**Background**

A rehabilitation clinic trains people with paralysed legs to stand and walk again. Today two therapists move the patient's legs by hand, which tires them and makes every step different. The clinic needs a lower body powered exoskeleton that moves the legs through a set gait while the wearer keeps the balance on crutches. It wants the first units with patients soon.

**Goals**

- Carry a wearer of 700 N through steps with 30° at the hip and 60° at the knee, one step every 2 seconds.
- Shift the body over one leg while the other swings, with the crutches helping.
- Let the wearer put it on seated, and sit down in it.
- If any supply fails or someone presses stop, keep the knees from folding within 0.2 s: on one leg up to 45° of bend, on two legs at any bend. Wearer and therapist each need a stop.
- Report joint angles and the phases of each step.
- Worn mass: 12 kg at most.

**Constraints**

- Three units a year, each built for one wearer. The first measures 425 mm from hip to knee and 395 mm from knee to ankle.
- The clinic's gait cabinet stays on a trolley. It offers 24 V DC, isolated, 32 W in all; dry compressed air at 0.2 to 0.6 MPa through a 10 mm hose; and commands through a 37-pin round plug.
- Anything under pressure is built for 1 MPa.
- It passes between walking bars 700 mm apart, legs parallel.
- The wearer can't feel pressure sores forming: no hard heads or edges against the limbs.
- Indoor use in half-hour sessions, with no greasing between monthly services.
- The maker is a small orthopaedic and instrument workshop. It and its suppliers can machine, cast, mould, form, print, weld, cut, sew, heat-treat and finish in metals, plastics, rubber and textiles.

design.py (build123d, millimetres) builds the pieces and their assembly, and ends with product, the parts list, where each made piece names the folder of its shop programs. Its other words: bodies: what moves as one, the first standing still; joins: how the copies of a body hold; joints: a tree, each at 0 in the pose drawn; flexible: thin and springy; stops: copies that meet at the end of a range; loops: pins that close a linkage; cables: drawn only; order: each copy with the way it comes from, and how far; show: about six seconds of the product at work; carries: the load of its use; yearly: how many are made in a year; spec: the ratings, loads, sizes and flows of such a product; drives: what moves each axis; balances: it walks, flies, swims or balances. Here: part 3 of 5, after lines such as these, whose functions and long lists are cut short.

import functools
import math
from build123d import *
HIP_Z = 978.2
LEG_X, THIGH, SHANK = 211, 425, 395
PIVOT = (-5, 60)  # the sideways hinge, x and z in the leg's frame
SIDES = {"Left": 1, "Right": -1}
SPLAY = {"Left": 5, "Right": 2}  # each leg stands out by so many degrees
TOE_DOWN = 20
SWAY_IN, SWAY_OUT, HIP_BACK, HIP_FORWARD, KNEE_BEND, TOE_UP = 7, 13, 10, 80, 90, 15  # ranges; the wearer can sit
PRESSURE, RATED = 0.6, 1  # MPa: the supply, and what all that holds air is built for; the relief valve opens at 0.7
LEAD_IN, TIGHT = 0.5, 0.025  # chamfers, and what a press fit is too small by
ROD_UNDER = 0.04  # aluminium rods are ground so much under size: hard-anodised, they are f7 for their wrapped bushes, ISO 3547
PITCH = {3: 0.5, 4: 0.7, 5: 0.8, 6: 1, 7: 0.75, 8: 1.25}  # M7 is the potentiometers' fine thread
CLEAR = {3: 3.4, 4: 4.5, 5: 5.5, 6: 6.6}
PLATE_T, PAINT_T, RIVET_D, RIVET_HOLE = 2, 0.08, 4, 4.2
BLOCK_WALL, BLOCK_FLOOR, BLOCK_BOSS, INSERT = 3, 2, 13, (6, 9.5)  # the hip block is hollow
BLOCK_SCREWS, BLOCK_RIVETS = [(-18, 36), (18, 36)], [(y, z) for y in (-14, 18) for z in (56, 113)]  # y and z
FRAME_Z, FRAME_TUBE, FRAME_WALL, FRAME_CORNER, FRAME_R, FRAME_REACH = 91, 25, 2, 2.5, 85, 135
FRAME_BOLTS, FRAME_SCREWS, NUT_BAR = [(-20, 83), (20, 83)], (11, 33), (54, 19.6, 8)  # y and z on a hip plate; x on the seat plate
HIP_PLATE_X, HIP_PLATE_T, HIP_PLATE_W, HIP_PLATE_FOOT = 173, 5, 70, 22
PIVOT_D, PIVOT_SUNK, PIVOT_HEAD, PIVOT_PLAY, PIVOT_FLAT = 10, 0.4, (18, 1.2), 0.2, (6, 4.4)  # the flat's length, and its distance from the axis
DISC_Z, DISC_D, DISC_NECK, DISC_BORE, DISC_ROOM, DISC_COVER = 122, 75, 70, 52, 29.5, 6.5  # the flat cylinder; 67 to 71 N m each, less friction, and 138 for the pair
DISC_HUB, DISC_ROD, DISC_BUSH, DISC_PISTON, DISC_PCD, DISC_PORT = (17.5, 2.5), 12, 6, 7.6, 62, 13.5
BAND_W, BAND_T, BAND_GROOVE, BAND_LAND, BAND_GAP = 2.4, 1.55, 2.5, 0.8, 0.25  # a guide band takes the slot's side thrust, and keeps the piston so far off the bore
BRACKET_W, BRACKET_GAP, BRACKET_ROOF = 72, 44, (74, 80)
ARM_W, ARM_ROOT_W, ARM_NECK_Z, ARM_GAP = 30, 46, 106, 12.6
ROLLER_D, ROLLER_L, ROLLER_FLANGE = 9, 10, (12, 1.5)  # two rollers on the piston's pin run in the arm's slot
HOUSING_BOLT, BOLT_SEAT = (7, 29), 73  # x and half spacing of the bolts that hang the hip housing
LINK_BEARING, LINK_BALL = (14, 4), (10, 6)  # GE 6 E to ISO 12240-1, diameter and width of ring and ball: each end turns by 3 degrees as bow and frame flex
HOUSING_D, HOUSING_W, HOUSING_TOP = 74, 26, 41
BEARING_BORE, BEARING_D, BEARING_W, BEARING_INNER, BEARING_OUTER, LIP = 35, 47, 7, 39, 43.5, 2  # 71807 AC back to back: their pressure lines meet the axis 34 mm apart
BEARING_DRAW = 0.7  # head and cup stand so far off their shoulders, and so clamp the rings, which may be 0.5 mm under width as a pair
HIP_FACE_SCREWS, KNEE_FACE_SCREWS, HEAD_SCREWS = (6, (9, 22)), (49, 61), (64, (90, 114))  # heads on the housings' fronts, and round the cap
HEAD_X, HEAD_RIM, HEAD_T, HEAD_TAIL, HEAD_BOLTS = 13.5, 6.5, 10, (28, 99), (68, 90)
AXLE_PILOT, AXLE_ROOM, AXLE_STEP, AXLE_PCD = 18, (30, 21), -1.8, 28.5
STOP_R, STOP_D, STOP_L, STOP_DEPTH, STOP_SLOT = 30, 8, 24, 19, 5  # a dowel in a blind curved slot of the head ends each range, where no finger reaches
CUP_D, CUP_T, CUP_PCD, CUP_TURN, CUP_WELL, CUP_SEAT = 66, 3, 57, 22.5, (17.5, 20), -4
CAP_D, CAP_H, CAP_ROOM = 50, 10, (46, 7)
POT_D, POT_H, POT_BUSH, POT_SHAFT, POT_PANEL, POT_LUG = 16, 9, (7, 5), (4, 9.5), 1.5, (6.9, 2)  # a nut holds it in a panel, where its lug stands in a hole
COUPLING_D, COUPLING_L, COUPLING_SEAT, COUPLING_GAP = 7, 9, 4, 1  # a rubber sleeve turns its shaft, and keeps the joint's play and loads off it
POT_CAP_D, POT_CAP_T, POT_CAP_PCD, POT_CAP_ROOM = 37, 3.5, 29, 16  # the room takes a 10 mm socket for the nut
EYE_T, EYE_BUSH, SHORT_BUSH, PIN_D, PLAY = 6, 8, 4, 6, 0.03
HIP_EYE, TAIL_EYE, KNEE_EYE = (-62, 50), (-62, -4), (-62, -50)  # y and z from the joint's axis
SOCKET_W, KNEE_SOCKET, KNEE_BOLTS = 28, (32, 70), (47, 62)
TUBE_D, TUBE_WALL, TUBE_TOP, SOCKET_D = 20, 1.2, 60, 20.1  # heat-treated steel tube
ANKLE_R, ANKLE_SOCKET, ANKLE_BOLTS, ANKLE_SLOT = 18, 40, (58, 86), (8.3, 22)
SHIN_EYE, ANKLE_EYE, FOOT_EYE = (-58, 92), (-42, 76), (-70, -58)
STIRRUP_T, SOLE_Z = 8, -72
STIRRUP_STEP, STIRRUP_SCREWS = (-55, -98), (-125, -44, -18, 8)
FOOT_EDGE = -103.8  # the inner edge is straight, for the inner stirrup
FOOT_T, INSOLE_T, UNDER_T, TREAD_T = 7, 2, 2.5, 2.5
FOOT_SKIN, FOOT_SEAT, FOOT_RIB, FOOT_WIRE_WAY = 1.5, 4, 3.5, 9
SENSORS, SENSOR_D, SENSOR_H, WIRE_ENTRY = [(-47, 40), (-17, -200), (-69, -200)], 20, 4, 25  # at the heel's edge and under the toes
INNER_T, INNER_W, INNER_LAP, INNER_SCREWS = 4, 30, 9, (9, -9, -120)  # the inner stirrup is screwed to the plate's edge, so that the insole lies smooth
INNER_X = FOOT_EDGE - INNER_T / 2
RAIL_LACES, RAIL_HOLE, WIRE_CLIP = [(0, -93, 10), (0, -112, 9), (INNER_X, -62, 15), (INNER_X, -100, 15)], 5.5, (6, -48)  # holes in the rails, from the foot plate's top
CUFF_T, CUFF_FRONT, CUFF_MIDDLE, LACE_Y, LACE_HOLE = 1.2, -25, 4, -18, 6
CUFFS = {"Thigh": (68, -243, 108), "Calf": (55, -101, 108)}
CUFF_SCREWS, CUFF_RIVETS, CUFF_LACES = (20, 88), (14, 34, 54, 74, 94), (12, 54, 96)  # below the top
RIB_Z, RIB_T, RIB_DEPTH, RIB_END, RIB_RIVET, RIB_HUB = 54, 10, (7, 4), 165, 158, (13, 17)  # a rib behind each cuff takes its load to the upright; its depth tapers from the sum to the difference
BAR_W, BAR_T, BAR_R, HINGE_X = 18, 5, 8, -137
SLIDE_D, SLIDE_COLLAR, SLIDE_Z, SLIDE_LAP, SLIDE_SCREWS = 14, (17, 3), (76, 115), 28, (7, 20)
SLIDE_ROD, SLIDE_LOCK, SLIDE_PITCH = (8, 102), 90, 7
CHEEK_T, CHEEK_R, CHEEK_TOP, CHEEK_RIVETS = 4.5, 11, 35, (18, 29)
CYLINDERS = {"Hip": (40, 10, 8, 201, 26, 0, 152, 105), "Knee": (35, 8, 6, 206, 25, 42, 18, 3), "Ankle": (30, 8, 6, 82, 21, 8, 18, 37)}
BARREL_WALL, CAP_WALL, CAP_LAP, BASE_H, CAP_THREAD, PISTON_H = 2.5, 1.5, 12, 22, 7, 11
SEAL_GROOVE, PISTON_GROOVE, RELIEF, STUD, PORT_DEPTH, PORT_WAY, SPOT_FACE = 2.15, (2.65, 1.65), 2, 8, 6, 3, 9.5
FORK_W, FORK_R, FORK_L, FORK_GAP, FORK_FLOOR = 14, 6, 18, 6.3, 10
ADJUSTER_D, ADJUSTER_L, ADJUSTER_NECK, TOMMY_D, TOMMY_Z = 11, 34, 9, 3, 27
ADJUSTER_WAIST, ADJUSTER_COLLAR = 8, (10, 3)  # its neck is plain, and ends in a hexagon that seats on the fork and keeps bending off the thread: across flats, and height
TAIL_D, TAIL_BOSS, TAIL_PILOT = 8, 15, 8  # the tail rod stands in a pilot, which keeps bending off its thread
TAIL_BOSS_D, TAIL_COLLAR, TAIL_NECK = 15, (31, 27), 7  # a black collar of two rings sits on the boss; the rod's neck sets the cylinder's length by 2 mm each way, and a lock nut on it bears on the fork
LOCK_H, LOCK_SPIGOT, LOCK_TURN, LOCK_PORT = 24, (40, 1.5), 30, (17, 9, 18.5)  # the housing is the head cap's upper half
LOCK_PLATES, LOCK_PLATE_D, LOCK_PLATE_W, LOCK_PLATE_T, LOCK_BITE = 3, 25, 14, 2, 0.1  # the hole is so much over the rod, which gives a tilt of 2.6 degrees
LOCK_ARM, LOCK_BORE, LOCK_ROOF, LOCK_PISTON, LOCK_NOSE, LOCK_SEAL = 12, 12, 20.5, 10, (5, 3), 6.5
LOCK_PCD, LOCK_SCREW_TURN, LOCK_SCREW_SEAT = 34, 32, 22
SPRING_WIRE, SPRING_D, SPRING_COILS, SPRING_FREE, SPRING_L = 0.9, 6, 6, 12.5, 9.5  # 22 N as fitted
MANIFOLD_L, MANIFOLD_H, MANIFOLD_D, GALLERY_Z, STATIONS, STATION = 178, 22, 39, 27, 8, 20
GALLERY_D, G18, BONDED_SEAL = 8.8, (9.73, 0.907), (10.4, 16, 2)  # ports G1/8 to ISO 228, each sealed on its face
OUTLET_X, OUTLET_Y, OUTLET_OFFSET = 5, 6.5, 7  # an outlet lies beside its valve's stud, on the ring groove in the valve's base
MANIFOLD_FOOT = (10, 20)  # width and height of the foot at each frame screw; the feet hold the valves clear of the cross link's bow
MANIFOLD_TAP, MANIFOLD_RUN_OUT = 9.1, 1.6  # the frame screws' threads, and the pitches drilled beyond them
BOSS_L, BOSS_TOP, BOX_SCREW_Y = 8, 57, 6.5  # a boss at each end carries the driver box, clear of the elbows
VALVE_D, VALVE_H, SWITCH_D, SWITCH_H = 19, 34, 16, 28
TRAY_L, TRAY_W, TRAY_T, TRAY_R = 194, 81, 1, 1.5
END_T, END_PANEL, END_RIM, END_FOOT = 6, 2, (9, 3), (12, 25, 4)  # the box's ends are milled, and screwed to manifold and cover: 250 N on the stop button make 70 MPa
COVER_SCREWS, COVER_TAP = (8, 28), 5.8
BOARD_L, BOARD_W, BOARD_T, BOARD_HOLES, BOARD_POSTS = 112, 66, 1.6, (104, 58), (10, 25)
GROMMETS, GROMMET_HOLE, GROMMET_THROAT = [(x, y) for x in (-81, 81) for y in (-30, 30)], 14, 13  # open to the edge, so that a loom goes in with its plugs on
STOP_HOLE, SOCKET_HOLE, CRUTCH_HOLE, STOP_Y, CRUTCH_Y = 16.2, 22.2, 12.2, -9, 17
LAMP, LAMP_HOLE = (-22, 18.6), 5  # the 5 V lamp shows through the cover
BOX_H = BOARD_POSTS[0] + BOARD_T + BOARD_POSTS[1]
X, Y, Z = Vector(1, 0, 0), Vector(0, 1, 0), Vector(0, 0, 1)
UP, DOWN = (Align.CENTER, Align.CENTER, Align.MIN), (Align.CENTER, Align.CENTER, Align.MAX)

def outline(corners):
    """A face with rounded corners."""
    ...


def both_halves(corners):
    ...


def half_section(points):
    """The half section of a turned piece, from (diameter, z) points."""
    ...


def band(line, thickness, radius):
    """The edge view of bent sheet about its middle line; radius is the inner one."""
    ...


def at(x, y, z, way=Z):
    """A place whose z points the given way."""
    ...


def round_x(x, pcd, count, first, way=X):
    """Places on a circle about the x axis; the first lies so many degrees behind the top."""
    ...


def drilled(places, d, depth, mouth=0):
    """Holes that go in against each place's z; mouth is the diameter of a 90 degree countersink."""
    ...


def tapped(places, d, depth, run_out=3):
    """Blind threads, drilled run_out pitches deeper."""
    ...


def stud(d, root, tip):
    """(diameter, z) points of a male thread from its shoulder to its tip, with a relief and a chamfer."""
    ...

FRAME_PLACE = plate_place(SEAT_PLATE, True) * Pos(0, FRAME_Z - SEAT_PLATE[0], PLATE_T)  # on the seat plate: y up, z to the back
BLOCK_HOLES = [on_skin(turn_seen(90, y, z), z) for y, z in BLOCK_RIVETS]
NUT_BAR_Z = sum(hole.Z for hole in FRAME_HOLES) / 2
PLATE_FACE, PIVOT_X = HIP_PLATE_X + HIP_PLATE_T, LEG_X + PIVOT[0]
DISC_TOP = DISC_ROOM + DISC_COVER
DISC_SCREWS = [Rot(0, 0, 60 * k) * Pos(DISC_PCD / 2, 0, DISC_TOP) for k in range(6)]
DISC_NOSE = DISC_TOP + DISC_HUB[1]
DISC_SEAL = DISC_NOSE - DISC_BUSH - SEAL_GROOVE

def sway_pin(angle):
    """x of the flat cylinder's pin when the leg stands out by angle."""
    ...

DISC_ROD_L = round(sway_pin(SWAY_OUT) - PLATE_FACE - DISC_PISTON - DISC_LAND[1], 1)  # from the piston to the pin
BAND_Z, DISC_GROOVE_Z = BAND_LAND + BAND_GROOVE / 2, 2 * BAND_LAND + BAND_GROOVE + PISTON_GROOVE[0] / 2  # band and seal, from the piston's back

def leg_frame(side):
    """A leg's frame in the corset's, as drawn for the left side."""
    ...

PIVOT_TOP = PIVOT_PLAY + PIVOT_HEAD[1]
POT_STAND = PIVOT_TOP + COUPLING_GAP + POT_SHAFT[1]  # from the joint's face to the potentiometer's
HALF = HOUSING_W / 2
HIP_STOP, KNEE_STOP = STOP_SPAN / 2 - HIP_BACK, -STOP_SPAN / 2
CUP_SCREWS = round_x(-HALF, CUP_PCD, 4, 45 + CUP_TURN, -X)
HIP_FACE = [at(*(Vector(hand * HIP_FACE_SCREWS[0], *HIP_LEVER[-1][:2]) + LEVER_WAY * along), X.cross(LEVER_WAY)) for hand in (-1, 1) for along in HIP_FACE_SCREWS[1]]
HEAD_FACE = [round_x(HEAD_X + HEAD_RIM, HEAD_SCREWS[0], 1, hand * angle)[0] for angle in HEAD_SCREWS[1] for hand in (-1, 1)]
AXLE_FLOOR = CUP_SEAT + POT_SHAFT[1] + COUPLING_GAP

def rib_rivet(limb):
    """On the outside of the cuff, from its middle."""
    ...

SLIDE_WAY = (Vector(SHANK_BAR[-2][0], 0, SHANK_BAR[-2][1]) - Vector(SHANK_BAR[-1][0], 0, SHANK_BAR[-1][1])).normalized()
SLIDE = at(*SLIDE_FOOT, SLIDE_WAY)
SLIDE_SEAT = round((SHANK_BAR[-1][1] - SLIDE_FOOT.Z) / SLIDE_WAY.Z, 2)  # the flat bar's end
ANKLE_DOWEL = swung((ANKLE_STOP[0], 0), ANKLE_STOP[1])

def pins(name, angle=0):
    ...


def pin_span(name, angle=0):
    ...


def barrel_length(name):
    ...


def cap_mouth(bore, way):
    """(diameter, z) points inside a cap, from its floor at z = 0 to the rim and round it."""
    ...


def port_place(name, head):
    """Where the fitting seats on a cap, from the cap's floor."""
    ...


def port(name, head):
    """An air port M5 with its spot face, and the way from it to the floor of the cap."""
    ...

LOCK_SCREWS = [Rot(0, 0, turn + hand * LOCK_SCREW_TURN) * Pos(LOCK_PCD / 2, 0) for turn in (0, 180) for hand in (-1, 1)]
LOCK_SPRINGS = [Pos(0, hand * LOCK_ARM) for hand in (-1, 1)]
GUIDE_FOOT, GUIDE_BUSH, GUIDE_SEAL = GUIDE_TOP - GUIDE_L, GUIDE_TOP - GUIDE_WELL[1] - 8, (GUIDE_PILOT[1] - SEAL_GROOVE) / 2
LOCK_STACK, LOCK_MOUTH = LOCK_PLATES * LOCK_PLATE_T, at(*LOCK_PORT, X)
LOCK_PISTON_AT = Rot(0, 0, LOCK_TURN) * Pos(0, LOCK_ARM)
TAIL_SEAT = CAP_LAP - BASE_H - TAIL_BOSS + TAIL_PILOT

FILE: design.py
def make_base_cap(name):
    bore, low = CYLINDERS[name][0], CAP_LAP - BASE_H
    d = bore + 2 * (BARREL_WALL + CAP_WALL)
    tail = [(TAIL_BOSS_D, low), (TAIL_BOSS_D, low - TAIL_BOSS + LEAD_IN), (TAIL_BOSS_D - 1, low - TAIL_BOSS), (TAIL_D + 1, low - TAIL_BOSS), (TAIL_D, low - TAIL_BOSS + LEAD_IN), (TAIL_D, TAIL_SEAT), (0, TAIL_SEAT)] if name == "Hip" else [*stud(6, low, low - STUD), (0, low - STUD)]
    with BuildPart() as cap:
        revolve(half_section([(0, 0), *cap_mouth(bore, 1), (d, low + LEAD_IN), (d - 1, low), *tail]))
        if name == "Hip":
            add(tapped([at(0, 0, TAIL_SEAT, -Z)], 6, STUD + 2), mode=Mode.SUBTRACT)
        add(port(name, False), mode=Mode.SUBTRACT)
    return cap.part


def make_tail_collar():
    """Origin: on the base cap."""
    (upper, lower), bore, half = TAIL_COLLAR, TAIL_BOSS_D + 0.1, TAIL_BOSS / 2
    with BuildPart() as collar:
        revolve(half_section([(bore, 0), (upper, 0), (upper, 1 - half), (upper - 2, -half), (lower - 3, -half), (lower - 3, -half - 2), (lower, -half - 2), (lower, 1.5 - TAIL_BOSS), (lower - 3, -TAIL_BOSS),
                              (bore, -TAIL_BOSS)]))
    return collar.part


def piston_z(name):
    return CYLINDERS[name][6] + BASE_H - CAP_LAP + CYLINDERS[name][7]


def rod_length(name):
    """Between its shoulders."""
    if name == "Tail":
        return CYLINDERS["Hip"][6] - TAIL_BOSS + TAIL_PILOT - FORK_L - TAIL_NECK
    return round(pin_span(name) - FORK_L - (ADJUSTER_L + ADJUSTER_NECK) * (name == "Hip") - piston_z(name) - PISTON_H, 1)


def rod_diameter(name):
    """As ground. The knee's rod is bare steel."""
    return TAIL_D - PLAY if name == "Tail" else CYLINDERS[name][1] - (0 if name == "Knee" else ROD_UNDER)


def make_rod(name):
    d, thread = rod_diameter(name), 6 if name == "Tail" else CYLINDERS[name][2]
    length, low = rod_length(name), -STUD - TAIL_NECK if name == "Tail" else 1 - PISTON_H
    high = length + (12 if name == "Hip" else STUD)
    with BuildPart() as rod:
        revolve(half_section([(0, low), *stud(thread, 0, low)[::-1], (d - 0.6, 0), (d, 0.3), (d, length - 0.3), (d - 0.6, length), *stud(6, length, high), (0, high)]))
    return rod.part


def make_rod_adjuster():
    seat, (flats, tall) = ADJUSTER_L + ADJUSTER_NECK, ADJUSTER_COLLAR
    with BuildPart() as sleeve:
        revolve(half_section([(0, 0), (ADJUSTER_D - 1, 0), (ADJUSTER_D, LEAD_IN), (ADJUSTER_D, ADJUSTER_L - LEAD_IN), (ADJUSTER_WAIST, ADJUSTER_L + 1), (ADJUSTER_WAIST, seat),
                              *stud(6, seat, seat + STUD), (0, seat + STUD)]))
        with BuildSketch(Plane.XY.offset(seat)):
            add(hexagon(flats))
            Circle(ADJUSTER_D / 2, mode=Mode.INTERSECT)
        extrude(amount=-tall)
        add(tapped([at(0, 0, 0, -Z)], 6, 15), mode=Mode.SUBTRACT)
        add(drilled([at(ADJUSTER_D / 2, 0, TOMMY_Z, X)], TOMMY_D, ADJUSTER_D), mode=Mode.SUBTRACT)
    return sleeve.part


ANKLE_FORK = Plane((INNER_X, 0, -SHANK)).location  # from the knee


def make_rod_fork(inner=False):
    """Origin: on the pin; the thread points to +z, and is set with thread lock. That of the inner ankle has a narrower slot, and its thread leans with the rod."""
    with BuildPart() as fork:
        with BuildSketch(Plane.YZ):
            add(outline(both_halves([(FORK_R, -FORK_R, FORK_R), (FORK_R, FORK_L, 1)])))
            Circle(PIN_D / 2, mode=Mode.SUBTRACT)
        extrude(amount=FORK_W / 2, both=True)
        with Locations((0, 0, FORK_FLOOR)):
            Box(INNER_T + 0.3 if inner else FORK_GAP, 20, 20, align=DOWN, mode=Mode.SUBTRACT)
        if inner:
            add(drilled([ANKLE_FORK.inverse() * SLIDE * Pos(0, 0, 1)], 6, FORK_L - FORK_FLOOR + 2), mode=Mode.SUBTRACT)
        else:
            add(drilled([at(0, 0, FORK_L)], 6, FORK_L - FORK_FLOOR), mode=Mode.SUBTRACT)
    return fork.part


# ================================================================ valve pack
# Its frame lies on the back of the pelvic frame: y up, z to the back.
STATION_X = [STATION * (k - (STATIONS - 1) / 2) for k in range(STATIONS)]
LOCK_X, SWITCH_X = -STATION / 2, STATION / 2  # the middle of the lower row; the valves of the flat cylinders stand over them
VALVES = [(x, row) for row in (1, -1) for x in STATION_X if (x, row) != (SWITCH_X, -1)]
OUTLET_Z = GALLERY_Z + math.sqrt(OUTLET_OFFSET ** 2 - OUTLET_X ** 2)
BOX_SCREWS = [(hand * (MANIFOLD_L - BOSS_L) / 2, row * BOX_SCREW_Y) for hand in (-1, 1) for row in (-1, 1)]


def outlets(x, row):
    """x of a valve's outlets. A leg cylinder's valve has one; those in the middle serve both legs, and have two."""
    return [x - OUTLET_X, x + OUTLET_X] if abs(x) < STATION else [x - math.copysign(OUTLET_X, x) * row]

def make_manifold():
    with BuildPart() as block:
        with BuildSketch():
            RectangleRounded(MANIFOLD_L, MANIFOLD_H, 1)
        extrude(amount=BOSS_TOP)
        with Locations((0, 0, MANIFOLD_D)):
            Box(MANIFOLD_L - 2 * BOSS_L, MANIFOLD_H, BOSS_TOP, align=UP, mode=Mode.SUBTRACT)
        with BuildSketch():
            Rectangle(MANIFOLD_L, MANIFOLD_H)
            with Locations(*both_halves([(x, 0) for x in FRAME_SCREWS])):
                Rectangle(MANIFOLD_FOOT[0], MANIFOLD_H, mode=Mode.SUBTRACT)
        extrude(amount=MANIFOLD_FOOT[1], mode=Mode.SUBTRACT)
        add(drilled([at(MANIFOLD_L / 2, 0, GALLERY_Z, X)], GALLERY_D, MANIFOLD_L), mode=Mode.SUBTRACT)
        add(drilled([at(hand * MANIFOLD_L / 2, 0, GALLERY_Z, X * hand) for hand in (-1, 1)], G18[0], 9), mode=Mode.SUBTRACT)
        add(drilled([at(x, MANIFOLD_H / 2, GALLERY_Z, Y) for x in STATION_X], 5, MANIFOLD_H), mode=Mode.SUBTRACT)  # the valves' inlet studs
        for station, row in VALVES:
            add(drilled([at(x, row * MANIFOLD_H / 2, OUTLET_Z, Y * row) for x in outlets(station, row)], 2, MANIFOLD_H / 2 - OUTLET_Y), mode=Mode.SUBTRACT)
            add(tapped([Pos(x, row * OUTLET_Y, MANIFOLD_D) for x in outlets(station, row)], 5, 5.8), mode=Mode.SUBTRACT)
        add(tapped([at(hand * x, 0, 0, -Z) for hand in (-1, 1) for x in FRAME_SCREWS], 4, MANIFOLD_TAP, MANIFOLD_RUN_OUT), mode=Mode.SUBTRACT)
        add(tapped([Pos(*spot, BOSS_TOP) for spot in BOX_SCREWS], 4, 8.5), mode=Mode.SUBTRACT)
    return block.part


BOARD_SCREWS = [(a * BOARD_HOLES[0] / 2, b * BOARD_HOLES[1] / 2) for a in (-1, 1) for b in (-1, 1)]
COVER_LINE = both_halves([((TRAY_W + TRAY_T) / 2 + 0.1, -TRAY_T), ((TRAY_W + TRAY_T) / 2 + 0.1, BOX_H + TRAY_T / 2)])
COVER_HOLES = [at(hand * (TRAY_L - END_T) / 2, row * TRAY_W / 2, z, Y * row) for hand in (-1, 1) for row in (-1, 1) for z in COVER_SCREWS]
PANEL = {"Stop button": at(TRAY_L / 2, STOP_Y, BOX_H / 2, X), "Crutch socket": at(TRAY_L / 2, CRUTCH_Y, BOX_H / 2, X), "Tether socket": at(-TRAY_L / 2, 0, BOX_H / 2, -X)}


def make_driver_tray():
    """The box's floor; it carries only the board."""
    with BuildPart() as tray:
        with BuildSketch():
            RectangleRounded(TRAY_L, TRAY_W - 1, 1)
            for spots, d in ((BOARD_SCREWS, CLEAR[3]), (BOX_SCREWS, CLEAR[4]), (GROMMETS, GROMMET_HOLE)):
                with Locations(*spots):
                    Circle(d / 2, mode=Mode.SUBTRACT)
            with Locations(*[(x, math.copysign(TRAY_W / 2, y)) for x, y in GROMMETS]):
                Rectangle(GROMMET_THROAT, 2 * (TRAY_W / 2 - GROMMETS[-1][1]), mode=Mode.SUBTRACT)
        extrude(amount=-TRAY_T)
    return tray.part


def make_box_end(hand):
    """The end with the stop button (1) or the tether's socket (-1). Its foot is screwed through the floor to the manifold."""
    inner, (reach, wide, thick) = Plane.YZ.offset(hand * (TRAY_L / 2 - END_T)), END_FOOT
    with BuildPart() as end:
        extrude(inner * outline(both_halves([(TRAY_W / 2, 0), (TRAY_W / 2, BOX_H, TRAY_R + 0.5)])), amount=hand * END_T)
        with BuildSketch(inner):
            with Locations((0, (BOX_H + thick - END_RIM[1]) / 2)):
                RectangleRounded(TRAY_W - 2 * END_RIM[0], BOX_H - thick - END_RIM[1], 4.5)
        extrude(amount=hand * (END_T - END_PANEL), mode=Mode.SUBTRACT)
        with BuildSketch(inner):
            Rectangle(wide, thick, align=(Align.CENTER, Align.MIN))
        extrude(amount=-hand * reach)
        add(drilled([Pos(x, y, thick) for x, y in BOX_SCREWS if x * hand > 0], CLEAR[4], thick, 9), mode=Mode.SUBTRACT)
        add(tapped([place for place in COVER_HOLES if place.position.X * hand > 0], 3, COVER_TAP), mode=Mode.SUBTRACT)
        for place, d in zip(PANEL.values(), (STOP_HOLE, CRUTCH_HOLE, SOCKET_HOLE)):
            add(drilled([place], d, END_PANEL), mode=Mode.SUBTRACT)
    return end.part


def make_driver_cover():
    with BuildPart() as cover:
        extrude(Plane.YZ * band(COVER_LINE, TRAY_T, TRAY_R), amount=TRAY_L / 2 + 2, both=True)
        add(drilled([Pos(*spot, BOX_H + TRAY_T) for spot in BOARD_SCREWS] + [place * Pos(0, 0, 2) for place in COVER_HOLES], CLEAR[3], 2), mode=Mode.SUBTRACT)
        add(drilled([Pos(*LAMP, BOX_H + TRAY_T)], LAMP_HOLE, TRAY_T), mode=Mode.SUBTRACT)
    return cover.part


def make_driver_board():
    with BuildPart() as board:
        with BuildSketch():
            Rectangle(BOARD_L, BOARD_W)
            with Locations(*BOARD_SCREWS):
                Circle(3.2 / 2, mode=Mode.SUBTRACT)
        extrude(amount=BOARD_T)
    return board.part


# ================================================================ bought parts
KEY = {3: (2.5, 2), 4: (3, 2.5), 5: (4, 3), 6: (5, 4)}  # socket of a cap screw, and of a button or countersunk one
FLATS = {4: 7, 5: 8, 6: 10, 7: 10, 12: 14}
FITTING_H, ELBOW_H, ELBOW_REACH, TUBE_OD, WIRE_D = 13, 7, 13, 5, 2.4
CLIP_REACH = 9
TIES, PLUG_TOP = {"Thigh": (-204, -234), "Shank": (-232, -282)}, BOARD_POSTS[0] + BOARD_T + 8


def hexagon(flats, z=0):
    return Pos(0, 0, z) * outline([(flats / 3 ** 0.5 * math.cos(k * math.pi / 3), flats / 3 ** 0.5 * math.sin(k * math.pi / 3)) for k in range(6)])


def make_screw(standard, d, length):
    tip = [(d, 0.6 * PITCH[d] - length), (d - 1.2 * PITCH[d], -length), (0, -length)]
    cap_d = {3: 5.5, 4: 7, 5: 8.5, 6: 10}[d]
    head = {"ISO4762": [(0, d), (cap_d - 0.16 * d, d), (cap_d, 0.9 * d), (cap_d, 0), (d, 0)], "ISO10642": [(0, 0), (2.24 * d, 0), (d, -0.62 * d)], "ISO4026": [(0, 0), (d, 0)],
            "ISO7380": [(0, 0.55 * d), (0.85 * d, 0.55 * d), (1.45 * d, 0.35 * d), (1.75 * d if d > 5 else 1.9 * d, 0.08 * d), (1.75 * d if d > 5 else 1.9 * d, 0), (d, 0)]}[standard]
    with BuildPart() as screw:
        revolve(half_section(head + tip))
        extrude(hexagon(d / 2 if standard == "ISO4026" else KEY[d][standard != "ISO4762"], head[0][1]), amount=-0.42 * d, mode=Mode.SUBTRACT)
    return screw.part


def make_tapping_screw():
    with BuildPart() as screw:
        revolve(half_section([(0, 2.6), (4.5, 2.6), (7, 1.5), (7, 0), (3.5, 0), (3.5, -13), (0.4, -16), (0, -16)]))
    return screw.part


def make_nut(d, height, insert=0):
    with BuildPart() as nut:
        extrude(hexagon(FLATS[d]), amount=height)
        if insert:
            Cylinder(0.47 * FLATS[d], insert, align=UP)
        Cylinder(d / 2, 30, mode=Mode.SUBTRACT)
    return nut.part


def make_rivet(grip):
    with BuildPart() as rivet:
        revolve(Plane.XZ * outline([(0, 2.2), (2.7, 2.2, 2.2), (3.5, 0), (RIVET_D / 2, 0), (RIVET_D / 2, -grip), (3.5, -grip), (2.7, -grip - 2.2, 2.2), (0, -grip - 2.2)]))
    return rivet.part


def make_e_clip():
    with BuildPart() as clip:
        with BuildSketch():
            Circle(4.5)
            Circle(2, mode=Mode.SUBTRACT)
            add(outline([(0, -1.67), (5, -2.2), (5, 2.2), (0, 1.67)]), mode=Mode.SUBTRACT)
        extrude(amount=0.7)
    return clip.part


def make_ring(bore, outside, length, edge=0.3):
    """Bushes, dowels, washers and the like."""
    with BuildPart() as ring:
        revolve(half_section([(bore, 0), (outside - 2 * edge, 0), (outside, edge), (outside, length - edge), (outside - 2 * edge, length), (bore, length)]))
    return ring.part


def make_bearing_ring(outer):
    seal = [(BEARING_OUTER - 0.5, BEARING_W), (BEARING_OUTER - 0.5, BEARING_W - 0.4), (BEARING_INNER + 0.1, BEARING_W - 0.4), (BEARING_INNER + 0.1, 0.4), (BEARING_OUTER - 0.5, 0.4), (BEARING_OUTER - 0.5, 0)]
    with BuildPart() as ring:
        revolve(half_section([(BEARING_D - 0.6, 0), (BEARING_D, 0.3), (BEARING_D, BEARING_W - 0.3), (BEARING_D - 0.6, BEARING_W), *seal] if outer else
                             [(BEARING_BORE, 0), (BEARING_INNER, 0), (BEARING_INNER, BEARING_W), (BEARING_BORE, BEARING_W)]))
    return ring.part


def make_o_ring(bore, cord):
    with BuildPart() as ring:
        Torus((bore + cord) / 2, cord / 2)
    return ring.part


def make_guide_band():
    """Cut from strip and laid in its groove; the air reaches the seal through its gap."""
    with BuildPart() as strip:
        with BuildSketch():
            Circle(DISC_BORE / 2 - PLAY)
            Circle(DISC_BORE / 2 - BAND_T, mode=Mode.SUBTRACT)
            with Locations((DISC_BORE / 2, 0)):
                Rectangle(4 * BAND_T, 2, mode=Mode.SUBTRACT)
        extrude(amount=BAND_W / 2, both=True)
    return strip.part


def make_link_bearing():
    with BuildPart() as bearing:
        Sphere(LINK_BALL[0] / 2)
        Cylinder(LINK_BALL[0], LINK_BALL[1], mode=Mode.INTERSECT)
        add(Pos(0, 0, -LINK_BEARING[1] / 2) * make_ring(PIN_D + 1, *LINK_BEARING))
        Cylinder(PIN_D / 2, LINK_BALL[1], mode=Mode.SUBTRACT)
    return bearing.part


def make_pot_body():
    """Origin: its front face; bush and shaft point to +z."""
    with BuildPart() as pot:
        revolve(half_section([(0, -POT_H), (POT_D, -POT_H), (POT_D, 0), (POT_BUSH[0], 0), POT_BUSH, (4.05, POT_BUSH[1]), (4.05, -5), (0, -5)]))
        with Locations((-4, 3.5, -POT_H), (0, 5, -POT_H), (4, 3.5, -POT_H)):
            Cylinder(0.8, 2.5, align=DOWN)  # terminals
        with Locations((POT_LUG[0], 0, 0)):
            Cylinder(POT_LUG[1] / 2 - 0.1, POT_PANEL - 0.2, align=UP)
    return pot.part


def make_pot_shaft():
    d, tip = POT_SHAFT
    with BuildPart() as shaft:
        revolve(half_section([(0, -4.95), (d, -4.95), (d, tip - LEAD_IN), (d - 1, tip), (0, tip)]))
    return shaft.part


def make_roller():
    """Origin: under its flange."""
    (flange, thick), bore = ROLLER_FLANGE, PIN_D + 0.02
    with BuildPart() as roller:
        revolve(half_section([(bore, thick), (flange, thick), (flange, 0), (ROLLER_D, 0), (ROLLER_D, thick - ROLLER_L + 0.3), (ROLLER_D - 0.6, thick - ROLLER_L), (bore, thick - ROLLER_L)]))
    return roller.part


def make_wire_clip():
    """Origin: under its screw; the wires run along y."""
    with BuildPart() as clip:
        with Locations((CLIP_REACH, 0, 4)):
            Cylinder(4, 9, rotation=(90, 0, 0))
        with Locations((CLIP_REACH / 2 - 2.25, 0, 0)):
            Box(CLIP_REACH + 4.5, 9, 2, align=UP)
        with Locations((CLIP_REACH, 0, 4)):
            Cylinder(3, 9, rotation=(90, 0, 0), mode=Mode.SUBTRACT)
        Cylinder(CLEAR[4] / 2, 2, align=UP, mode=Mode.SUBTRACT)
    return clip.part


def make_fitting(thread=5, length=4, flats=8, tube=TUBE_OD, height=FITTING_H):
    """Push-on fitting with a cap nut; the tube enters from +z."""
    with BuildPart() as fitting:
        extrude(hexagon(flats), amount=4)
        Cylinder(flats / 2, height, align=UP)
        Cylinder(thread / 2, length, align=DOWN)
        with Locations((0, 0, height)):
            Cylinder(tube / 2 + 0.05, 6, align=DOWN, mode=Mode.SUBTRACT)
        Cylinder(tube / 4, 60, mode=Mode.SUBTRACT)
    return fitting.part


def make_elbow():
    """Swivel elbow, tightened by a key from above; the tube enters from +y."""
    mouth = at(0, ELBOW_REACH, ELBOW_H, Y)
    with BuildPart() as elbow:
        extrude(hexagon(8), amount=2.5)
        Cylinder(3.5, ELBOW_H + 4.5, align=UP)
        Cylinder(2.5, 4, align=DOWN)
        with Locations(at(0, 0, ELBOW_H, Y)):
            Cylinder(4, ELBOW_REACH, align=UP)
        add(drilled([mouth], TUBE_OD + 0.1, 6) + drilled([mouth], 2, ELBOW_REACH + 1.5), mode=Mode.SUBTRACT)
        add(drilled([at(0, 0, -4, -Z)], 2.5, ELBOW_H + 5.5), mode=Mode.SUBTRACT)
        extrude(hexagon(2.5, ELBOW_H + 4.5), amount=-2, mode=Mode.SUBTRACT)
    return elbow.part


def make_relief_valve():
    """Air enters through the stud, and blows off through the side holes."""
    with BuildPart() as valve:
        extrude(hexagon(16), amount=6)
        revolve(half_section([(0, -8), (G18[0], -8), (G18[0], 0), (14, 0), (14, 24), (12, 26), (0, 26)]))
        add(drilled([at(0, 0, -8, -Z)], 5, 12) + drilled([at(hand * 7, 0, 11, X * hand) for hand in (-1, 1)], 4, 3), mode=Mode.SUBTRACT)
    return valve.part


def make_pressure_switch():
    with BuildPart() as switch:
        revolve(half_section([(2.5, -5), (5, -5), (5, 0), (SWITCH_D, 0), (SWITCH_D, SWITCH_H - 2), (SWITCH_D - 4, SWITCH_H), (0, SWITCH_H), (0, 3), (2.5, 3)]))
    return switch.part


def make_valve():
    """Air enters through the stud, leaves by the ring groove in the base, and is vented at the top."""
    with BuildPart() as valve:
        revolve(half_section([(2.5, -5), (5, -5), (5, 0), (2 * OUTLET_OFFSET - 2, 0), (2 * OUTLET_OFFSET - 2, 1), (2 * OUTLET_OFFSET + 2, 1), (2 * OUTLET_OFFSET + 2, 0), (VALVE_D, 0), (VALVE_D, 9), (VALVE_D - 2, 9),
                              (VALVE_D - 2, 11), (VALVE_D, 11), (VALVE_D, VALVE_H - 5), (VALVE_D - 2, VALVE_H - 4), (7, VALVE_H - 4), (7, VALVE_H), (2.5, VALVE_H), (2.5, VALVE_H - 5), (0, VALVE_H - 5), (0, 5), (2.5, 5)]))
        with Locations((0, 5.6, VALVE_H - 4)):
            Box(7, 3.5, 5, align=UP)  # socket for its lead
    return valve.part


def make_standoff(d, length, male):
    with BuildPart() as standoff:
        extrude(hexagon({3: 5.5, 4: 7}[d]), amount=length)
        if male:
            Cylinder(d / 2, male, align=DOWN)
        add(drilled([Pos(0, 0, length)], d, 9 if male else length), mode=Mode.SUBTRACT)
    return standoff.part


def make_stop_button():
    with BuildPart() as button:
        revolve(Plane.XZ * outline([(0, 27), (15, 25, 4), (15, 13), (6, 13), (6, 5), (10, 5), (10, 0), (8, 0), (8, -9), (7.4, -9), (7.4, -30), (0, -30)]))
    return button.part


def make_tether_socket():
    with BuildPart() as socket:
        revolve(half_section([(0, 3), (18, 3), (18, 12), (22, 12), (22, 3), (28, 3), (28, 0), (22, 0), (22, -9), (19, -9), (19, -18), (0, -18)]))
        with Locations((0, 9, 3)):
            Box(2, 3, 9, align=UP)  # key
    return socket.part


def make_crutch_socket():
    with BuildPart() as socket:
        revolve(half_section([(0, 2), (9, 2), (9, 8), (12, 8), (12, 2), (15, 2), (15, 0), (12, 0), (12, -6), (9, -6), (9, -12), (0, -12)]))
    return socket.part


def make_cable_tie():
    """Round an upright, and the tubes and wires behind it."""
    loop = [(-TUBE_D / 2, -TUBE_D / 2, TUBE_D / 2), (TUBE_D / 2, -TUBE_D / 2, TUBE_D / 2), (TUBE_D / 2, 4, 10), (12.5, 14, 10), (12.5, 26, 4), (-TUBE_D / 2, 26, 4)]
    with BuildPart() as tie:
        with BuildSketch():
            add(outline(loop))
            offset(amount=1)
            with Locations((0, 28)):
                Rectangle(6, 4)
            add(outline(loop), mode=Mode.SUBTRACT)
        extrude(amount=2.2, both=True)
    return tie.part


def make_loom_tie():
    """Drawn tight round the wires behind a grommet, it takes their pull."""
    with BuildPart() as tie:
        with BuildSketch():
            Circle(6)
            with Locations((0, 7)):
                Rectangle(6, 4)
            Circle(5, mode=Mode.SUBTRACT)
        extrude(amount=4.4)
    return tie.part


def make_grommet():
    with BuildPart() as grommet:
        revolve(half_section([(11, 2), (17, 2), (18, 0), (GROMMET_HOLE, 0), (GROMMET_HOLE, -TRAY_T), (18, -TRAY_T), (17, -TRAY_T - 2), (11, -TRAY_T - 2)]))
    return grommet.part


# ================================================================ where everything goes, and in which order
CORSET = Pos(0, 0, HIP_Z)
PLACES, BODIES, JOINS, GROUPS, JOINTS, STOPS, LOOPS, DRIVES = {}, {"corset": []}, [], [], [], [], [], []


def mirrored(place, side, across="y"):
    """The place of the right-hand copy of a piece that is its own mirror image, or is mirrored, across that axis."""
    if side == "Left":
        return place
    plane = Plane(place)
    origin, x_dir, z_dir = (Vector(-v.X, v.Y, v.Z) for v in (plane.origin, plane.x_dir, plane.z_dir))
    return Plane(origin, x_dir=-x_dir if across == "x" else x_dir, z_dir=-z_dir if across == "z" else z_dir).location


class Bench:
    """A group that is built up piece by piece, in a frame as drawn for the left side."""

    def __init__(self, name, frame, side="Left", body="corset"):
        self.name, self.frame, self.side, self.body, self.steps = name, frame, side, body, []

    def spot(self, *point):
        p = (CORSET * self.frame * Pos(*point)).position
        return [SIDES[self.side] * p.X, p.Y, p.Z]

    def way(self, way):
        return list(Vector(self.spot(*way)) - Vector(self.spot(0, 0, 0)))

    def on(self, point, way, body=None):
        """A point that a cable passes, and its direction there."""
        return [body or self.body, self.spot(*point), self.way(Vector(way).normalized())]

    def copy(self, piece, place, body=None, across="y", **joins):
        PLACES.setdefault(piece, []).append(mirrored(CORSET * self.frame * place, self.side, across))
        name = f"{piece}-{len(PLACES[piece])}"
        BODIES.setdefault(body or self.body, []).append(name)
        JOINS.extend([name, other, kind] for kind, others in joins.items() for other in ([others] if isinstance(others, str) else others))
        return name

    def step(self, copies, way, travel):
        self.steps.append({"put": copies, "in_place": way} if isinstance(way, str) else {"put": copies, "from": self.way(way), "travel": travel} if self.steps else {"put": copies})

    def put(self, piece, place=Pos(), way=None, travel=60, **more):
        """Adds a copy, which comes along its own z unless way says otherwise."""
        name = self.copy(piece, place, **more)
        self.step([name], Plane(place).z_dir if way is None else way, travel)
        return name

    def take(self, group, way=Z, travel=80):
        GROUPS.append({"group": group.name, "steps": group.steps})
        self.step([f"@{group.name}"], way, travel)

    def aside(self, name, place=Pos(), body=None):
        return Bench(f"{self.side.lower()} {name}", self.frame * place, self.side, body or self.body)

    def pin(self, piece, place, grip, body=None):
        self.put(piece, place, travel=grip + 8, body=body)
        groove = place * Pos(0, 0, -grip - 0.825)
        self.put("E-clip", groove, -Plane(groove).x_dir, 15, body=body)

    def bolt(self, screw, nut, place, grip, body=None):
        self.put(screw, place, travel=grip + 12, body=body)
        self.put(nut, place * Pos(0, 0, -grip) * Rot(180, 0, 0), travel=15, body=body)

    def potentiometer(self, place, turning_body, coupling):
        """It is zeroed by slipping its shaft in the coupling."""
        self.step([self.copy("Potentiometer", place), self.copy("Potentiometer shaft", place, turning_body, press=coupling)], -Plane(place).z_dir, 30)
        self.put("Potentiometer nut", place * Pos(0, 0, POT_PANEL), travel=20)

    def pot_cap(self, place, turning_body, pivot, sensed=True):
        if sensed:
            coupling = self.put("Sensor coupling", place * Pos(0, 0, PIVOT_TOP - COUPLING_SEAT), travel=15, body=turning_body, glue=pivot)
            cap = self.aside(f"{self.body} sensor", place)
            cap.put("Potentiometer cap")
            cap.potentiometer(Pos(0, 0, POT_STAND) * Rot(180, 0, 0), turning_body, coupling)
            self.take(cap, Plane(place).z_dir, 30)
        else:
            self.put("Potentiometer cap", place, travel=30)
        for hand in (-1, 1):
            self.put("Cap screw M3, thread lock", place * Pos(0, hand * POT_CAP_PCD / 2, POT_CAP_T), travel=15)

    def joint(self, name, kind, on, moves, spot, axis, span=None):
        way = Vector(self.way(axis)) * (SIDES[self.side] if kind == "hinge" else 1)
        JOINTS.append({"name": name, "type": kind, "on": on, "moves": moves, "at": self.spot(*spot), "axis": list(way), **({"range": span} if span else {})})


def fitting(name, head, z=0):
    """The fitting in a cylinder's port: the lower ones are elbows that point up and back."""
    place = Pos(0, 0, z) * port_place(name, head)
    return ("Tube elbow", place * Rot(0, 0, -35)) if name == "Ankle" or (name, head) == ("Knee", False) else ("Tube fitting", place)


def thrust(bore, rod=0):
    """Newtons on a piston, less a tenth for friction. A leg cylinder is rated by its pull; its peak is its push."""
    return 0.9 * PRESSURE * math.pi / 4 * (bore ** 2 - rod ** 2)


def build_knee_lock(gland, top):
    """Springs and plates are laid on the head cap, and the housing with its piston is screwed down on them. Gives the mouth of its elbow."""
    place = Pos(0, 0, top) * Rot(0, 0, -LOCK_TURN)
    for spot in LOCK_SPRINGS:
        gland.put("Lock spring", Pos(0, 0, top - SPRING_L) * spot, travel=20)
    for k in range(LOCK_PLATES):
        gland.put("Lock plate", Pos(0, 0, top + k * LOCK_PLATE_T), travel=20, across="x")
    lock, elbow = gland.aside("knee lock", place), LOCK_MOUTH * Rot(0, 0, -35)
    housing = lock.put(f"{gland.side} lock housing", across="x")
    lock.put("Bush 8x8", Pos(0, 0, CYLINDERS["Knee"][5] - 8), travel=15, press=housing)
    plunger = lock.aside("lock piston and seal", LOCK_PISTON_AT * Pos(0, 0, LOCK_STACK))
    plunger.put("Lock piston")
    plunger.put("Lock piston seal", Pos(0, 0, LOCK_SEAL), travel=15)
    lock.take(plunger, -Z, 25)
    lock.put("Tube elbow", elbow, travel=15, across="x")
    gland.take(lock, Z, 25)
    for spot in LOCK_SCREWS:
        gland.put("Lock screw, thread lock", Pos(0, 0, top + LOCK_SCREW_SEAT) * spot, travel=45)
    return place * elbow * at(0, ELBOW_REACH, ELBOW_H, Y)


def build_rod_guide(gland):
    guide = gland.aside("rod guide and seals")
    body = guide.put("Hip rod guide")
    guide.put("Bush 10x8", Pos(0, 0, GUIDE_BUSH), travel=55, press=body)
    guide.put("Rod O-ring 10", Pos(0, 0, GUIDE_FOOT + 2 + SEAL_GROOVE / 2), -Z, 15)
    guide.put("Guide O-ring", Pos(0, 0, GUIDE_SEAL + SEAL_GROOVE / 2), travel=20)
    gland.take(guide, -Z, 35)


def build_cylinder(leg, name, origin, base_body, lever_body, span):
    """One leg cylinder with its forks, pins and joints; origin is the height of the axis that it turns."""
    bore, rod, _, length, head, cone, base, _ = CYLINDERS[name]
    (ya, za), (yb, zb), called = *pins(name), f"{leg.side.lower()} {name.lower()}"
    place, piston_body = at(0, ya, origin + za, (0, yb - ya, zb - za)), f"{called} piston"
    unit = leg.aside(f"{name.lower()} cylinder", place, f"{called} cylinder")
    floor, roof, top = base + BASE_H - CAP_LAP, base + BASE_H - CAP_LAP + barrel_length(name), piston_z(name) + PISTON_H
    barrel = unit.put(f"{name} barrel", Pos(0, 0, floor))
    for z, way in ((floor + CAP_THREAD + SEAL_GROOVE / 2, -Z), (roof - CAP_THREAD - SEAL_GROOVE / 2, Z)):
        unit.put(f"{name} cap O-ring", Pos(0, 0, z), way, 20)
    plunger = unit.aside(f"{name.lower()} piston and rod", body=piston_body)
    moving = plunger.put(f"{name} piston", Pos(0, 0, piston_z(name)))
    plunger.put(f"{name} piston seal", Pos(0, 0, top - PISTON_H / 2), travel=15)
    plunger.put(f"{name} piston rod", Pos(0, 0, top), travel=20)
    unit.take(plunger, Z, length)
    gland = unit.aside(f"{name.lower()} gland", Pos(0, 0, roof))
    cap = gland.put(f"{name} head cap")
    if name == "Hip":
        build_rod_guide(gland)
    else:
        gland.put(f"Rod O-ring {rod}", Pos(0, 0, 2 + SEAL_GROOVE / 2), -Z, 25)
    if name == "Knee":
        unit.lock_port = Pos(0, 0, roof) * build_knee_lock(gland, head - CAP_LAP)
    if name == "Ankle":
        gland.put(f"Bush {rod}x8", Pos(0, 0, head - CAP_LAP + cone - 8), travel=15, press=cap)
    gland.put(*fitting(name, True), travel=15, across="x")
    unit.take(gland, Z, 160)
    foot = unit.put(f"{name} base cap", Pos(0, 0, floor), -Z, 25)
    unit.put(*fitting(name, False, floor), travel=15, across="x")
    if name == "Hip":
        unit.put("Tail collar", Pos(0, 0, base), -Z, 25, glue=foot)
        unit.put("Tail rod", Pos(0, 0, FORK_L + TAIL_NECK), -Z, 20)
        unit.put("Lock nut", Pos(0, 0, FORK_L), -Z, 20)
        unit.put("Rod adjuster", Pos(0, 0, top + rod_length(name)), travel=20, body=piston_body)
    unit.put("Rod fork", Pos(), -Z, 20)
    unit.put("Rod fork", Pos(0, 0, pin_span(name)) * Rot(180, 0, 0), Z, 20, body=piston_body)
    leg.take(unit, -Y if name != "Ankle" else (0, -1, 0.1), 90)
    for y, z, body in ((ya, za, unit.body), (yb, zb, piston_body)):
        leg.pin("Fork pin", at(FORK_W / 2, y, origin + z, X), FORK_W, body)
    lengths = [pin_span(name, span[0] + (span[1] - span[0]) * k / 20) for k in range(21)]
    leg.joint(f"{called} cylinder pin", "hinge", base_body, unit.body, (0, ya, origin + za), X)
    unit.joint(f"{called} stroke", "slide", unit.body, piston_body, (0, 0, top), Z, [round(f(lengths) - pin_span(name), 1) for f in (min, max)])
    LOOPS.append({"between": [piston_body, lever_body], "at": leg.spot(0, yb, origin + zb), "axis": leg.way(X)})
    unit.ports = [spot * (at(0, ELBOW_REACH, ELBOW_H, Y) if "elbow" in piece else Pos(0, 0, FITTING_H)) for piece, spot in (fitting(name, False, floor), fitting(name, True, roof))]
    DRIVES.append({"joint": f"{called} stroke", "by": [barrel, moving], "rated": round(thrust(bore, rod)), "peak": round(thrust(bore)), "speed": 160 if name == "Knee" else 70, "brake": name == "Knee"})
    return unit


def build_joint(leg, name, z, fixed, turning, stop, eyes):
    """Hip or knee: housing, two bearings on a hollow axle, head, cap and potentiometer."""
    unit = leg.aside(f"{name} joint", Pos(0, 0, z), fixed)
    housing = unit.put(f"{leg.side} {name} housing", across="x")
    for y, height in eyes:
        unit.put("Eye bush", at(-EYE_T / 2, y, height, X), X, 20, press=housing)
    dowel = unit.put("Stop dowel", round_x(HALF - STOP_DEPTH, 2 * STOP_R, 1, stop)[0], X, 30, press=housing)
    for place in HIP_FACE * (name == "hip"):
        unit.put("Screw M3x6", place, travel=15)
    spindle = unit.aside(f"{name} axle and bearings")
    axle = spindle.put("Axle", at(0, 0, 0, X), body=turning)
    coupling = spindle.put("Sensor coupling", at(AXLE_FLOOR + COUPLING_SEAT, 0, 0, -X), travel=30, body=turning, glue=axle)
    for x in (LIP - HALF, HALF - LIP - BEARING_W):
        spindle.step([spindle.copy("Bearing outer ring", at(x, 0, 0, X)), spindle.copy("Bearing inner ring", at(x, 0, 0, X), turning, press=axle)], X, 40)
        if x < 0:
            spindle.put("Bearing spacer", at(x + BEARING_W, 0, 0, X), travel=35, body=turning)
            spindle.put("Outer bearing spacer", at(x + BEARING_W, 0, 0, X), travel=35)
    unit.take(spindle, -X, 45)
    head = unit.put("Joint head", Pos(), X, 25, body=turning)
    for place in round_x(HEAD_X + HEAD_T, AXLE_PCD, 4, 45):
        unit.put("Axle screw, thread lock", place, travel=25, body=turning)
    for place in HEAD_FACE:
        unit.put("Screw M3x6", place, travel=15, body=turning)
    unit.put("Joint cap", at(HEAD_X + HEAD_T, 0, 0, X), travel=15, body=turning)
    unit.put("Joint cap screw, thread lock", at(HEAD_X + HEAD_T + CAP_H, 0, 0, X), travel=20, body=turning)
    cup = unit.aside(f"{name} cup", Rot(-CUP_TURN, 0, 0))
    cup.put("Bearing cup", at(0, 0, 0, X))
    cup.potentiometer(at(CUP_SEAT, 0, 0, X), turning, coupling)
    unit.take(cup, -X, 35)
    for place in CUP_SCREWS:
        unit.put("Cap screw M3, thread lock", place * Pos(0, 0, BEARING_DRAW + CUP_T), travel=15)
    unit.stops = [(dowel, head)] * 2
    return unit


CLIP = Plane((STIRRUP_T / 2, *WIRE_CLIP), x_dir=Y, z_dir=X).location


def build_foot(leg, body):
    foot, side = leg.aside("foot", Pos(0, 0, -THIGH - SHANK) * Rot(TOE_DOWN, 0, 0), body), leg.side
    plate = foot.put(f"{side} foot plate", Pos(0, 0, SOLE_Z), across="x")
    foot.stirrup = foot.put("Outer stirrup", across="x")
    foot.put("Eye bush", at(-EYE_T / 2, *FOOT_EYE, X), X, 20, press=foot.stirrup)
    inner = foot.put("Inner stirrup", Plane((INNER_X, 0, 0), x_dir=Y, z_dir=X).location, -X, 30, across="z")
    foot.put("Short bush", at(INNER_X + INNER_T / 2, 0, 0, -X), travel=20, press=inner)
    for y in STIRRUP_SCREWS:
        foot.put("Stirrup screw, thread lock", at(0, y, SOLE_Z - FOOT_T, -Z), travel=20)
    for y in INNER_SCREWS:
        foot.put("Inner stirrup screw, thread lock", at(FOOT_EDGE - INNER_T, y, SOLE_Z - FOOT_T / 2, -X), travel=18)
    under = SOLE_Z - FOOT_SEAT - SENSOR_H
    for x, y in SENSORS:
        foot.put("Force sensor", Pos(x, y, under), -Z, 15)
    sole = foot.put("Sole plate", Pos(0, 0, under - UNDER_T / 2), -Z, 15, across="z")
    for x, y in SENSORS:
        foot.put("Sensor screw, thread lock", at(x, y, under - UNDER_T, -Z), travel=15)
    foot.put("Tread", Pos(0, 0, under - UNDER_T - TREAD_T / 2), -Z, 15, across="z", glue=sole)
    foot.put("Insole", Pos(0, 0, SOLE_Z + INSOLE_T / 2), Z, 40, across="z", glue=plate)
    foot.put("Wire clip", CLIP, travel=15)
    foot.put("Screw M4x10, thread lock", CLIP * Pos(0, 0, 2), travel=15)
    foot.put(f"{side} foot laces", Pos(0, 0, SOLE_Z), "tied", across="x", tie=foot.stirrup)
    return foot


def build_inner_slide(leg, knee):
    """The telescopic end of the shank's inner bar."""
    unit = leg.aside("inner slide", Pos(0, 0, knee))
    unit.put("Inner sleeve", SLIDE)
    unit.put("Inner rod", SLIDE, -SLIDE_WAY, 40)
    unit.put("Inner lock screw, thread lock", SLIDE * at(-SLIDE_D / 2, 0, SLIDE_LOCK, -X), travel=20)
    fork = unit.put("Inner ankle fork", ANKLE_FORK, -SLIDE_WAY, 20)
    leg.take(unit, Y, 60)
    for z in SLIDE_SCREWS:
        leg.put("Screw M4x10, thread lock", Pos(0, 0, knee) * SLIDE * at(-BAR_T / 2, 0, SLIDE_SEAT + z, -X), travel=15)
    place = Pos(0, 0, knee) * ANKLE_FORK * at(FORK_W / 2, 0, 0, X)
    leg.pin("Fork pin", place, FORK_W)
    leg.put("Inner ankle pad", place, travel=15, glue=fork)

def build_leg(side):
    hip, thigh, shank, foot = (f"{side.lower()} {part}" for part in ("hip bracket", "thigh", "shank", "foot"))
    leg, knee, ankle = Bench(f"{side.lower()} leg", leg_frame(side), side, hip), -THIGH, -THIGH - SHANK
    uprights, joints = {}, {"Hip": build_joint(leg, "hip", 0, hip, thigh, HIP_STOP, [HIP_EYE]), "Knee": build_joint(leg, "knee", knee, thigh, shank, KNEE_STOP, [TAIL_EYE, KNEE_EYE])}
    leg.take(joints["Hip"])
    for limb, cuff, z, body in (("Thigh", "Thigh", 0, thigh), ("Shank", "Calf", knee, shank)):
        leg.put(f"{limb} sleeve", Pos(0, 0, z), -X, 40, body=body)
        uprights[limb] = leg.put(f"{limb} upright", Pos(0, 0, z), -Z, 160, body=body)
        leg.put(f"{cuff} cuff rib", Pos(0, 0, z + CUFFS[cuff][1] - RIB_Z), -Z, 220, body=body, across="z")
        for down in HEAD_BOLTS:
            leg.put("Head bolt, thread lock", at(-HEAD_X, 0, z - down, -X), travel=45, body=body)
        if limb == "Thigh":
            leg.take(joints["Knee"], -Z, 60)
            for up in KNEE_BOLTS:
                leg.bolt("Socket bolt", "Nut M5", at(-HALF, 0, knee + up, -X), HOUSING_W, thigh)  # the round heads lie toward the wearer
            for up in KNEE_FACE_SCREWS:
                leg.put("Socket screw, thread lock", at(0, -TUBE_D / 2 - 5, knee + up, -Y), travel=12, body=thigh)
            leg.put("Knee bolt pad", at(-HALF, 0, knee + sum(KNEE_BOLTS) / 2, -X), travel=20, body=thigh, glue=f"{side} knee housing-1")
    head = leg.aside("ankle head", Pos(0, 0, ankle), shank)
    block = head.put("Ankle head", across="x")
    for y, z in (SHIN_EYE, ANKLE_EYE):
        head.put("Eye bush", at(-EYE_T / 2, y, z, X), X, 20, press=block)
    for hand in (-1, 1):
        head.put("Bush 10x8", at(hand * ANKLE_SLOT[0] / 2, 0, 0, X * hand), travel=15, press=block)
    leg.take(head, -Z, 80)
    for up in ANKLE_BOLTS:
        leg.bolt("Socket bolt", "Nut M5", at(-HALF, 0, ankle + up, -X), HOUSING_W, shank)
    leg.put("Ankle bolt pad", at(-HALF, 0, ankle + sum(ANKLE_BOLTS) / 2, -X), travel=20, body=shank, glue=block)
    sole = build_foot(leg, foot)
    leg.take(sole, -Z, 60)
    pivot = leg.put("Ankle pivot", Pos(0, 0, ankle) * Rot(TOE_DOWN + 180, 0, 0) * at(HALF, 0, 0, X), travel=35, body=foot)
    leg.put("Set screw, thread lock", Pos(0, 0, ankle) * Rot(TOE_DOWN, 0, 0) * at(0, -PIVOT_FLAT[1] - 5, 0, -Y), travel=15, body=foot)
    leg.body = shank
    dowel = leg.put("Stop dowel", at(-STOP_L / 2, ANKLE_DOWEL[0], ankle + ANKLE_DOWEL[1], X), travel=30, press=block)
    leg.pot_cap(at(HALF, 0, ankle, X) * Rot(0, 0, 90), foot, pivot)
    leg.put("Ankle pad", at(-HALF, 0, ankle, -X), travel=15, glue=block)
    for limb, z, body in (("Thigh", 0, thigh), ("Calf", knee, shank)):
        radius, top, height = CUFFS[limb]
        unit, middle = leg.aside(f"{limb.lower()} cuff", Pos(0, 0, z), body), Pos(-TUBE_D / 2 - radius, 0, top)
        cuff = unit.put(f"{limb} cuff", middle * Pos(0, 0, -height / 2), across="z")
        unit.put(f"Inner {'thigh' if limb == 'Thigh' else 'shank'} bar", Pos(), -X, 30)
        for down in CUFF_RIVETS:
            unit.put("Bar rivet", at(-TUBE_D / 2 - 2 * radius - BAR_T, 0, top - down, -X), travel=15)
        if limb == "Thigh":
            for hand in (-1, 1):
                unit.put("Hinge cheek", Plane((HINGE_X + hand * BAR_T / 2, 0, knee), x_dir=Y * hand, z_dir=X * hand).location, travel=15, across="x")
            for up in CHEEK_RIVETS:
                unit.put("Hinge rivet", at(HINGE_X - FORK_W / 2, 0, knee + up, -X), travel=25)
        leg.take(unit, -Y, 130)
        leg.put("Rib screw, thread lock", at(-TUBE_D / 2 - CUFF_T, 0, z + top - RIB_Z, -X), travel=35, body=body)
        leg.put("Rib rivet", Pos(0, 0, z - RIB_Z) * middle * rib_rivet(limb) * Pos(0, 0, -CUFF_T - 0.05) * Rot(180, 0, 0), travel=15, body=body)
        for down in CUFF_SCREWS:
            leg.bolt("Cuff screw", "Nut M4", at(-TUBE_D / 2 - CUFF_T, 0, z + top - down, -X), TUBE_D + CUFF_T, body)
        for turn in (0, 180):
            leg.put(f"{limb} cuff pad", Pos(0, 0, z - height / 2) * middle * Rot(0, turn, 0), X * (1 if turn else -1), 20, body=body, across="z", glue=cuff)
        leg.put(f"{limb} back pad", Pos(0, 0, z - height / 2) * middle, -Y, 20, body=body, across="x", glue=cuff)
        leg.put(f"{limb} laces", Pos(0, 0, z) * middle, "tied", body=body, across="x", tie=cuff)
    leg.pin("Fork pin", at(HINGE_X + FORK_W / 2, 0, knee, X), FORK_W, thigh)
    build_inner_slide(leg, knee)
    spans = {"Hip": [-HIP_BACK, HIP_FORWARD], "Knee": [0, KNEE_BEND], "Ankle": [0, TOE_DOWN + TOE_UP]}
    for name, z, on, moves, axis in (("Hip", 0, hip, thigh, -X), ("Knee", knee, thigh, shank, X), ("Ankle", ankle, shank, foot, -X)):
        leg.joint(f"{side.lower()} {name.lower()}", "hinge", on, moves, (0, 0, z), axis, spans[name])
        pairs = joints[name].stops if name in joints else [(dowel, sole.stirrup)] * 2
        STOPS.extend({"joint": f"{side.lower()} {name.lower()}", "at": end, "between": list(pair)} for end, pair in zip(spans[name], pairs))
    units = {name: build_cylinder(leg, name, z, base, lever, spans[name]) for name, z, base, lever in (("Hip", 0, thigh, hip), ("Knee", knee, shank, thigh), ("Ankle", ankle, foot, shank))}
    for limb, z, body in (("Thigh", 0, thigh), ("Shank", knee, shank)):
        for height in TIES[limb]:
            leg.put("Cable tie", Pos(0, 0, z + height), "tied", body=body, across="z", tie=uprights[limb])
    leg.body = hip
    bushed = leg.aside("bushed bracket")
    bracket = bushed.put(f"{side} hip bracket")
    for hand in (-1, 1):
        bushed.put("Bush 10x12", at(PIVOT[0], hand * (BRACKET_GAP / 2 + 1), PIVOT[1], Y * hand), travel=25, press=bracket)
    leg.take(bushed, Z, 30)
    for hand in (-1, 1):
        leg.put("Housing bolt, thread lock", at(HOUSING_BOLT[0], hand * HOUSING_BOLT[1], BOLT_SEAT), travel=55)
    return leg, sole, units


def build_pelvis(main):
    """The hip blocks on the shells, and the frame that lies in them and on the seat plate."""
    for side, flank in FLANKS.items():
        block = flank.put(f"{side} hip block", Pos(), X, 50, across="x", glue=f"{side} rear shell-1")
        for place in BLOCK_HOLES:
            flank.put("Webbing rivet", place * Pos(0, 0, BLOCK_FLOOR + 0.1), -Plane(place).z_dir, 15)
        for y, z in BLOCK_SCREWS:
            flank.put("Block insert", at(HIP_PLATE_X - INSERT[1], y, z, X), travel=15, press=block)
    frame = Bench("pelvic frame", FRAME_PLACE)
    tube = frame.put("Pelvic frame")
    for hand in (-1, 1):
        frame.put("Nut bar", Plane((hand * (HIP_PLATE_X - FRAME_WALL - NUT_BAR[2] / 2), 0, NUT_BAR_Z), x_dir=Z, z_dir=-X).location, -Z, 70, glue=tube)
        for x in FRAME_SCREWS:
            frame.put("Frame spacer", Pos(hand * x, 0, FRAME_WALL), travel=30)
    main.take(frame, Plane(FRAME_PLACE).z_dir, 200)


def build_hip_side(main, side):
    """Flat cylinder, and the leg on its sideways hinge."""
    bench, called = Bench(side, Pos(), side), side.lower()
    bench.steps, piston_body, hip = main.steps, f"{called} sideways piston", f"{called} hip bracket"
    unit, pin_x = bench.aside("flat cylinder", at(PLATE_FACE, 0, DISC_Z, X)), sway_pin(SPLAY[side])
    piston = pin_x - PLATE_FACE - DISC_ROD_L
    barrel = unit.put("Flat cylinder", across="x")
    unit.put("Rod O-ring 12", Pos(0, 0, DISC_SEAL + SEAL_GROOVE / 2), travel=15)
    unit.put("Bush 12x6", Pos(0, 0, DISC_NOSE - DISC_BUSH), travel=15, press=barrel)
    plunger = unit.aside("flat piston and seal", body=piston_body)
    moving = plunger.put("Flat piston", Pos(0, 0, piston - DISC_PISTON))
    plunger.put("Flat piston seal", Pos(0, 0, piston - DISC_PISTON + DISC_GROOVE_Z), -Z, 15)
    plunger.put("Guide band", Pos(0, 0, piston - DISC_PISTON + BAND_Z), -Z, 15)
    unit.take(plunger, -Z, 80)
    unit.put("Flat cylinder O-ring", Pos(0, 0, 0.6), -Z, 15)
    plate = unit.put("Hip plate", at(0, 0, DISC_Z, X).inverse(), -Z, 20)
    for place in DISC_SCREWS:
        unit.put("Flat cylinder screw, thread lock", place, travel=45)
    unit.put("Tube elbow", Pos(0, DISC_PORT, DISC_TOP), travel=15, across="x")
    unit.put("Tube elbow", Pos(0, DISC_PORT, -HIP_PLATE_T) * Rot(0, 180, 0), travel=15, across="x")
    bench.take(unit, X, 40)
    for screw, spots in (("Frame bolt, thread lock", FRAME_BOLTS), ("Block screw, thread lock", BLOCK_SCREWS)):
        for y, z in spots:
            bench.put(screw, at(PLATE_FACE, y, z, X), travel=25)
    leg, foot, cylinders = build_leg(side)
    bench.take(leg, X, 120)
    pivot = bench.put("Sideways pivot", at(PIVOT_X, BRACKET_W / 2, PIVOT[1], Y), travel=85)
    bench.put("Set screw, thread lock", at(PIVOT_X + PIVOT_FLAT[1] + 5, 0, PIVOT[1], X), travel=40)
    for hand in (-1, 1):
        bench.put("Roller", at(pin_x, hand * (ARM_W / 2 + 0.1), DISC_Z, Y * hand), travel=15, body=piston_body)
    bench.pin("Roller pin", at(pin_x, -ROLLER_GRIP / 2, DISC_Z, -Y), ROLLER_GRIP, piston_body)
    leg.steps = main.steps
    leg.pot_cap(at(PIVOT[0], BRACKET_W / 2, PIVOT[1], Y), "corset", pivot, side == "Left")
    bench.joint(f"{called} sideways", "hinge", "corset", hip, (PIVOT_X, 0, PIVOT[1]), -Y, [-SWAY_IN - SPLAY[side], SWAY_OUT - SPLAY[side]])
    stroke = [round(sway_pin(a) - pin_x, 1) for a in (SWAY_OUT, -SWAY_IN)]
    bench.joint(f"{called} sideways stroke", "slide", "corset", piston_body, (PLATE_FACE + piston, 0, DISC_Z), X, stroke)
    STOPS.extend({"joint": f"{called} sideways stroke", "at": end, "between": [moving, other]} for end, other in zip(stroke, (plate, barrel)))
    LOOPS.append({"type": "slot", "between": [hip, piston_body], "at": bench.spot(pin_x, 0, DISC_Z), "axis": list(Y), "along": leg.way(Z)})
    DRIVES.append({"joint": f"{called} sideways stroke", "by": [barrel, moving], "rated": round(thrust(DISC_BORE, DISC_ROD)), "peak": round(thrust(DISC_BORE)), "speed": 32})
    return leg, foot, cylinders
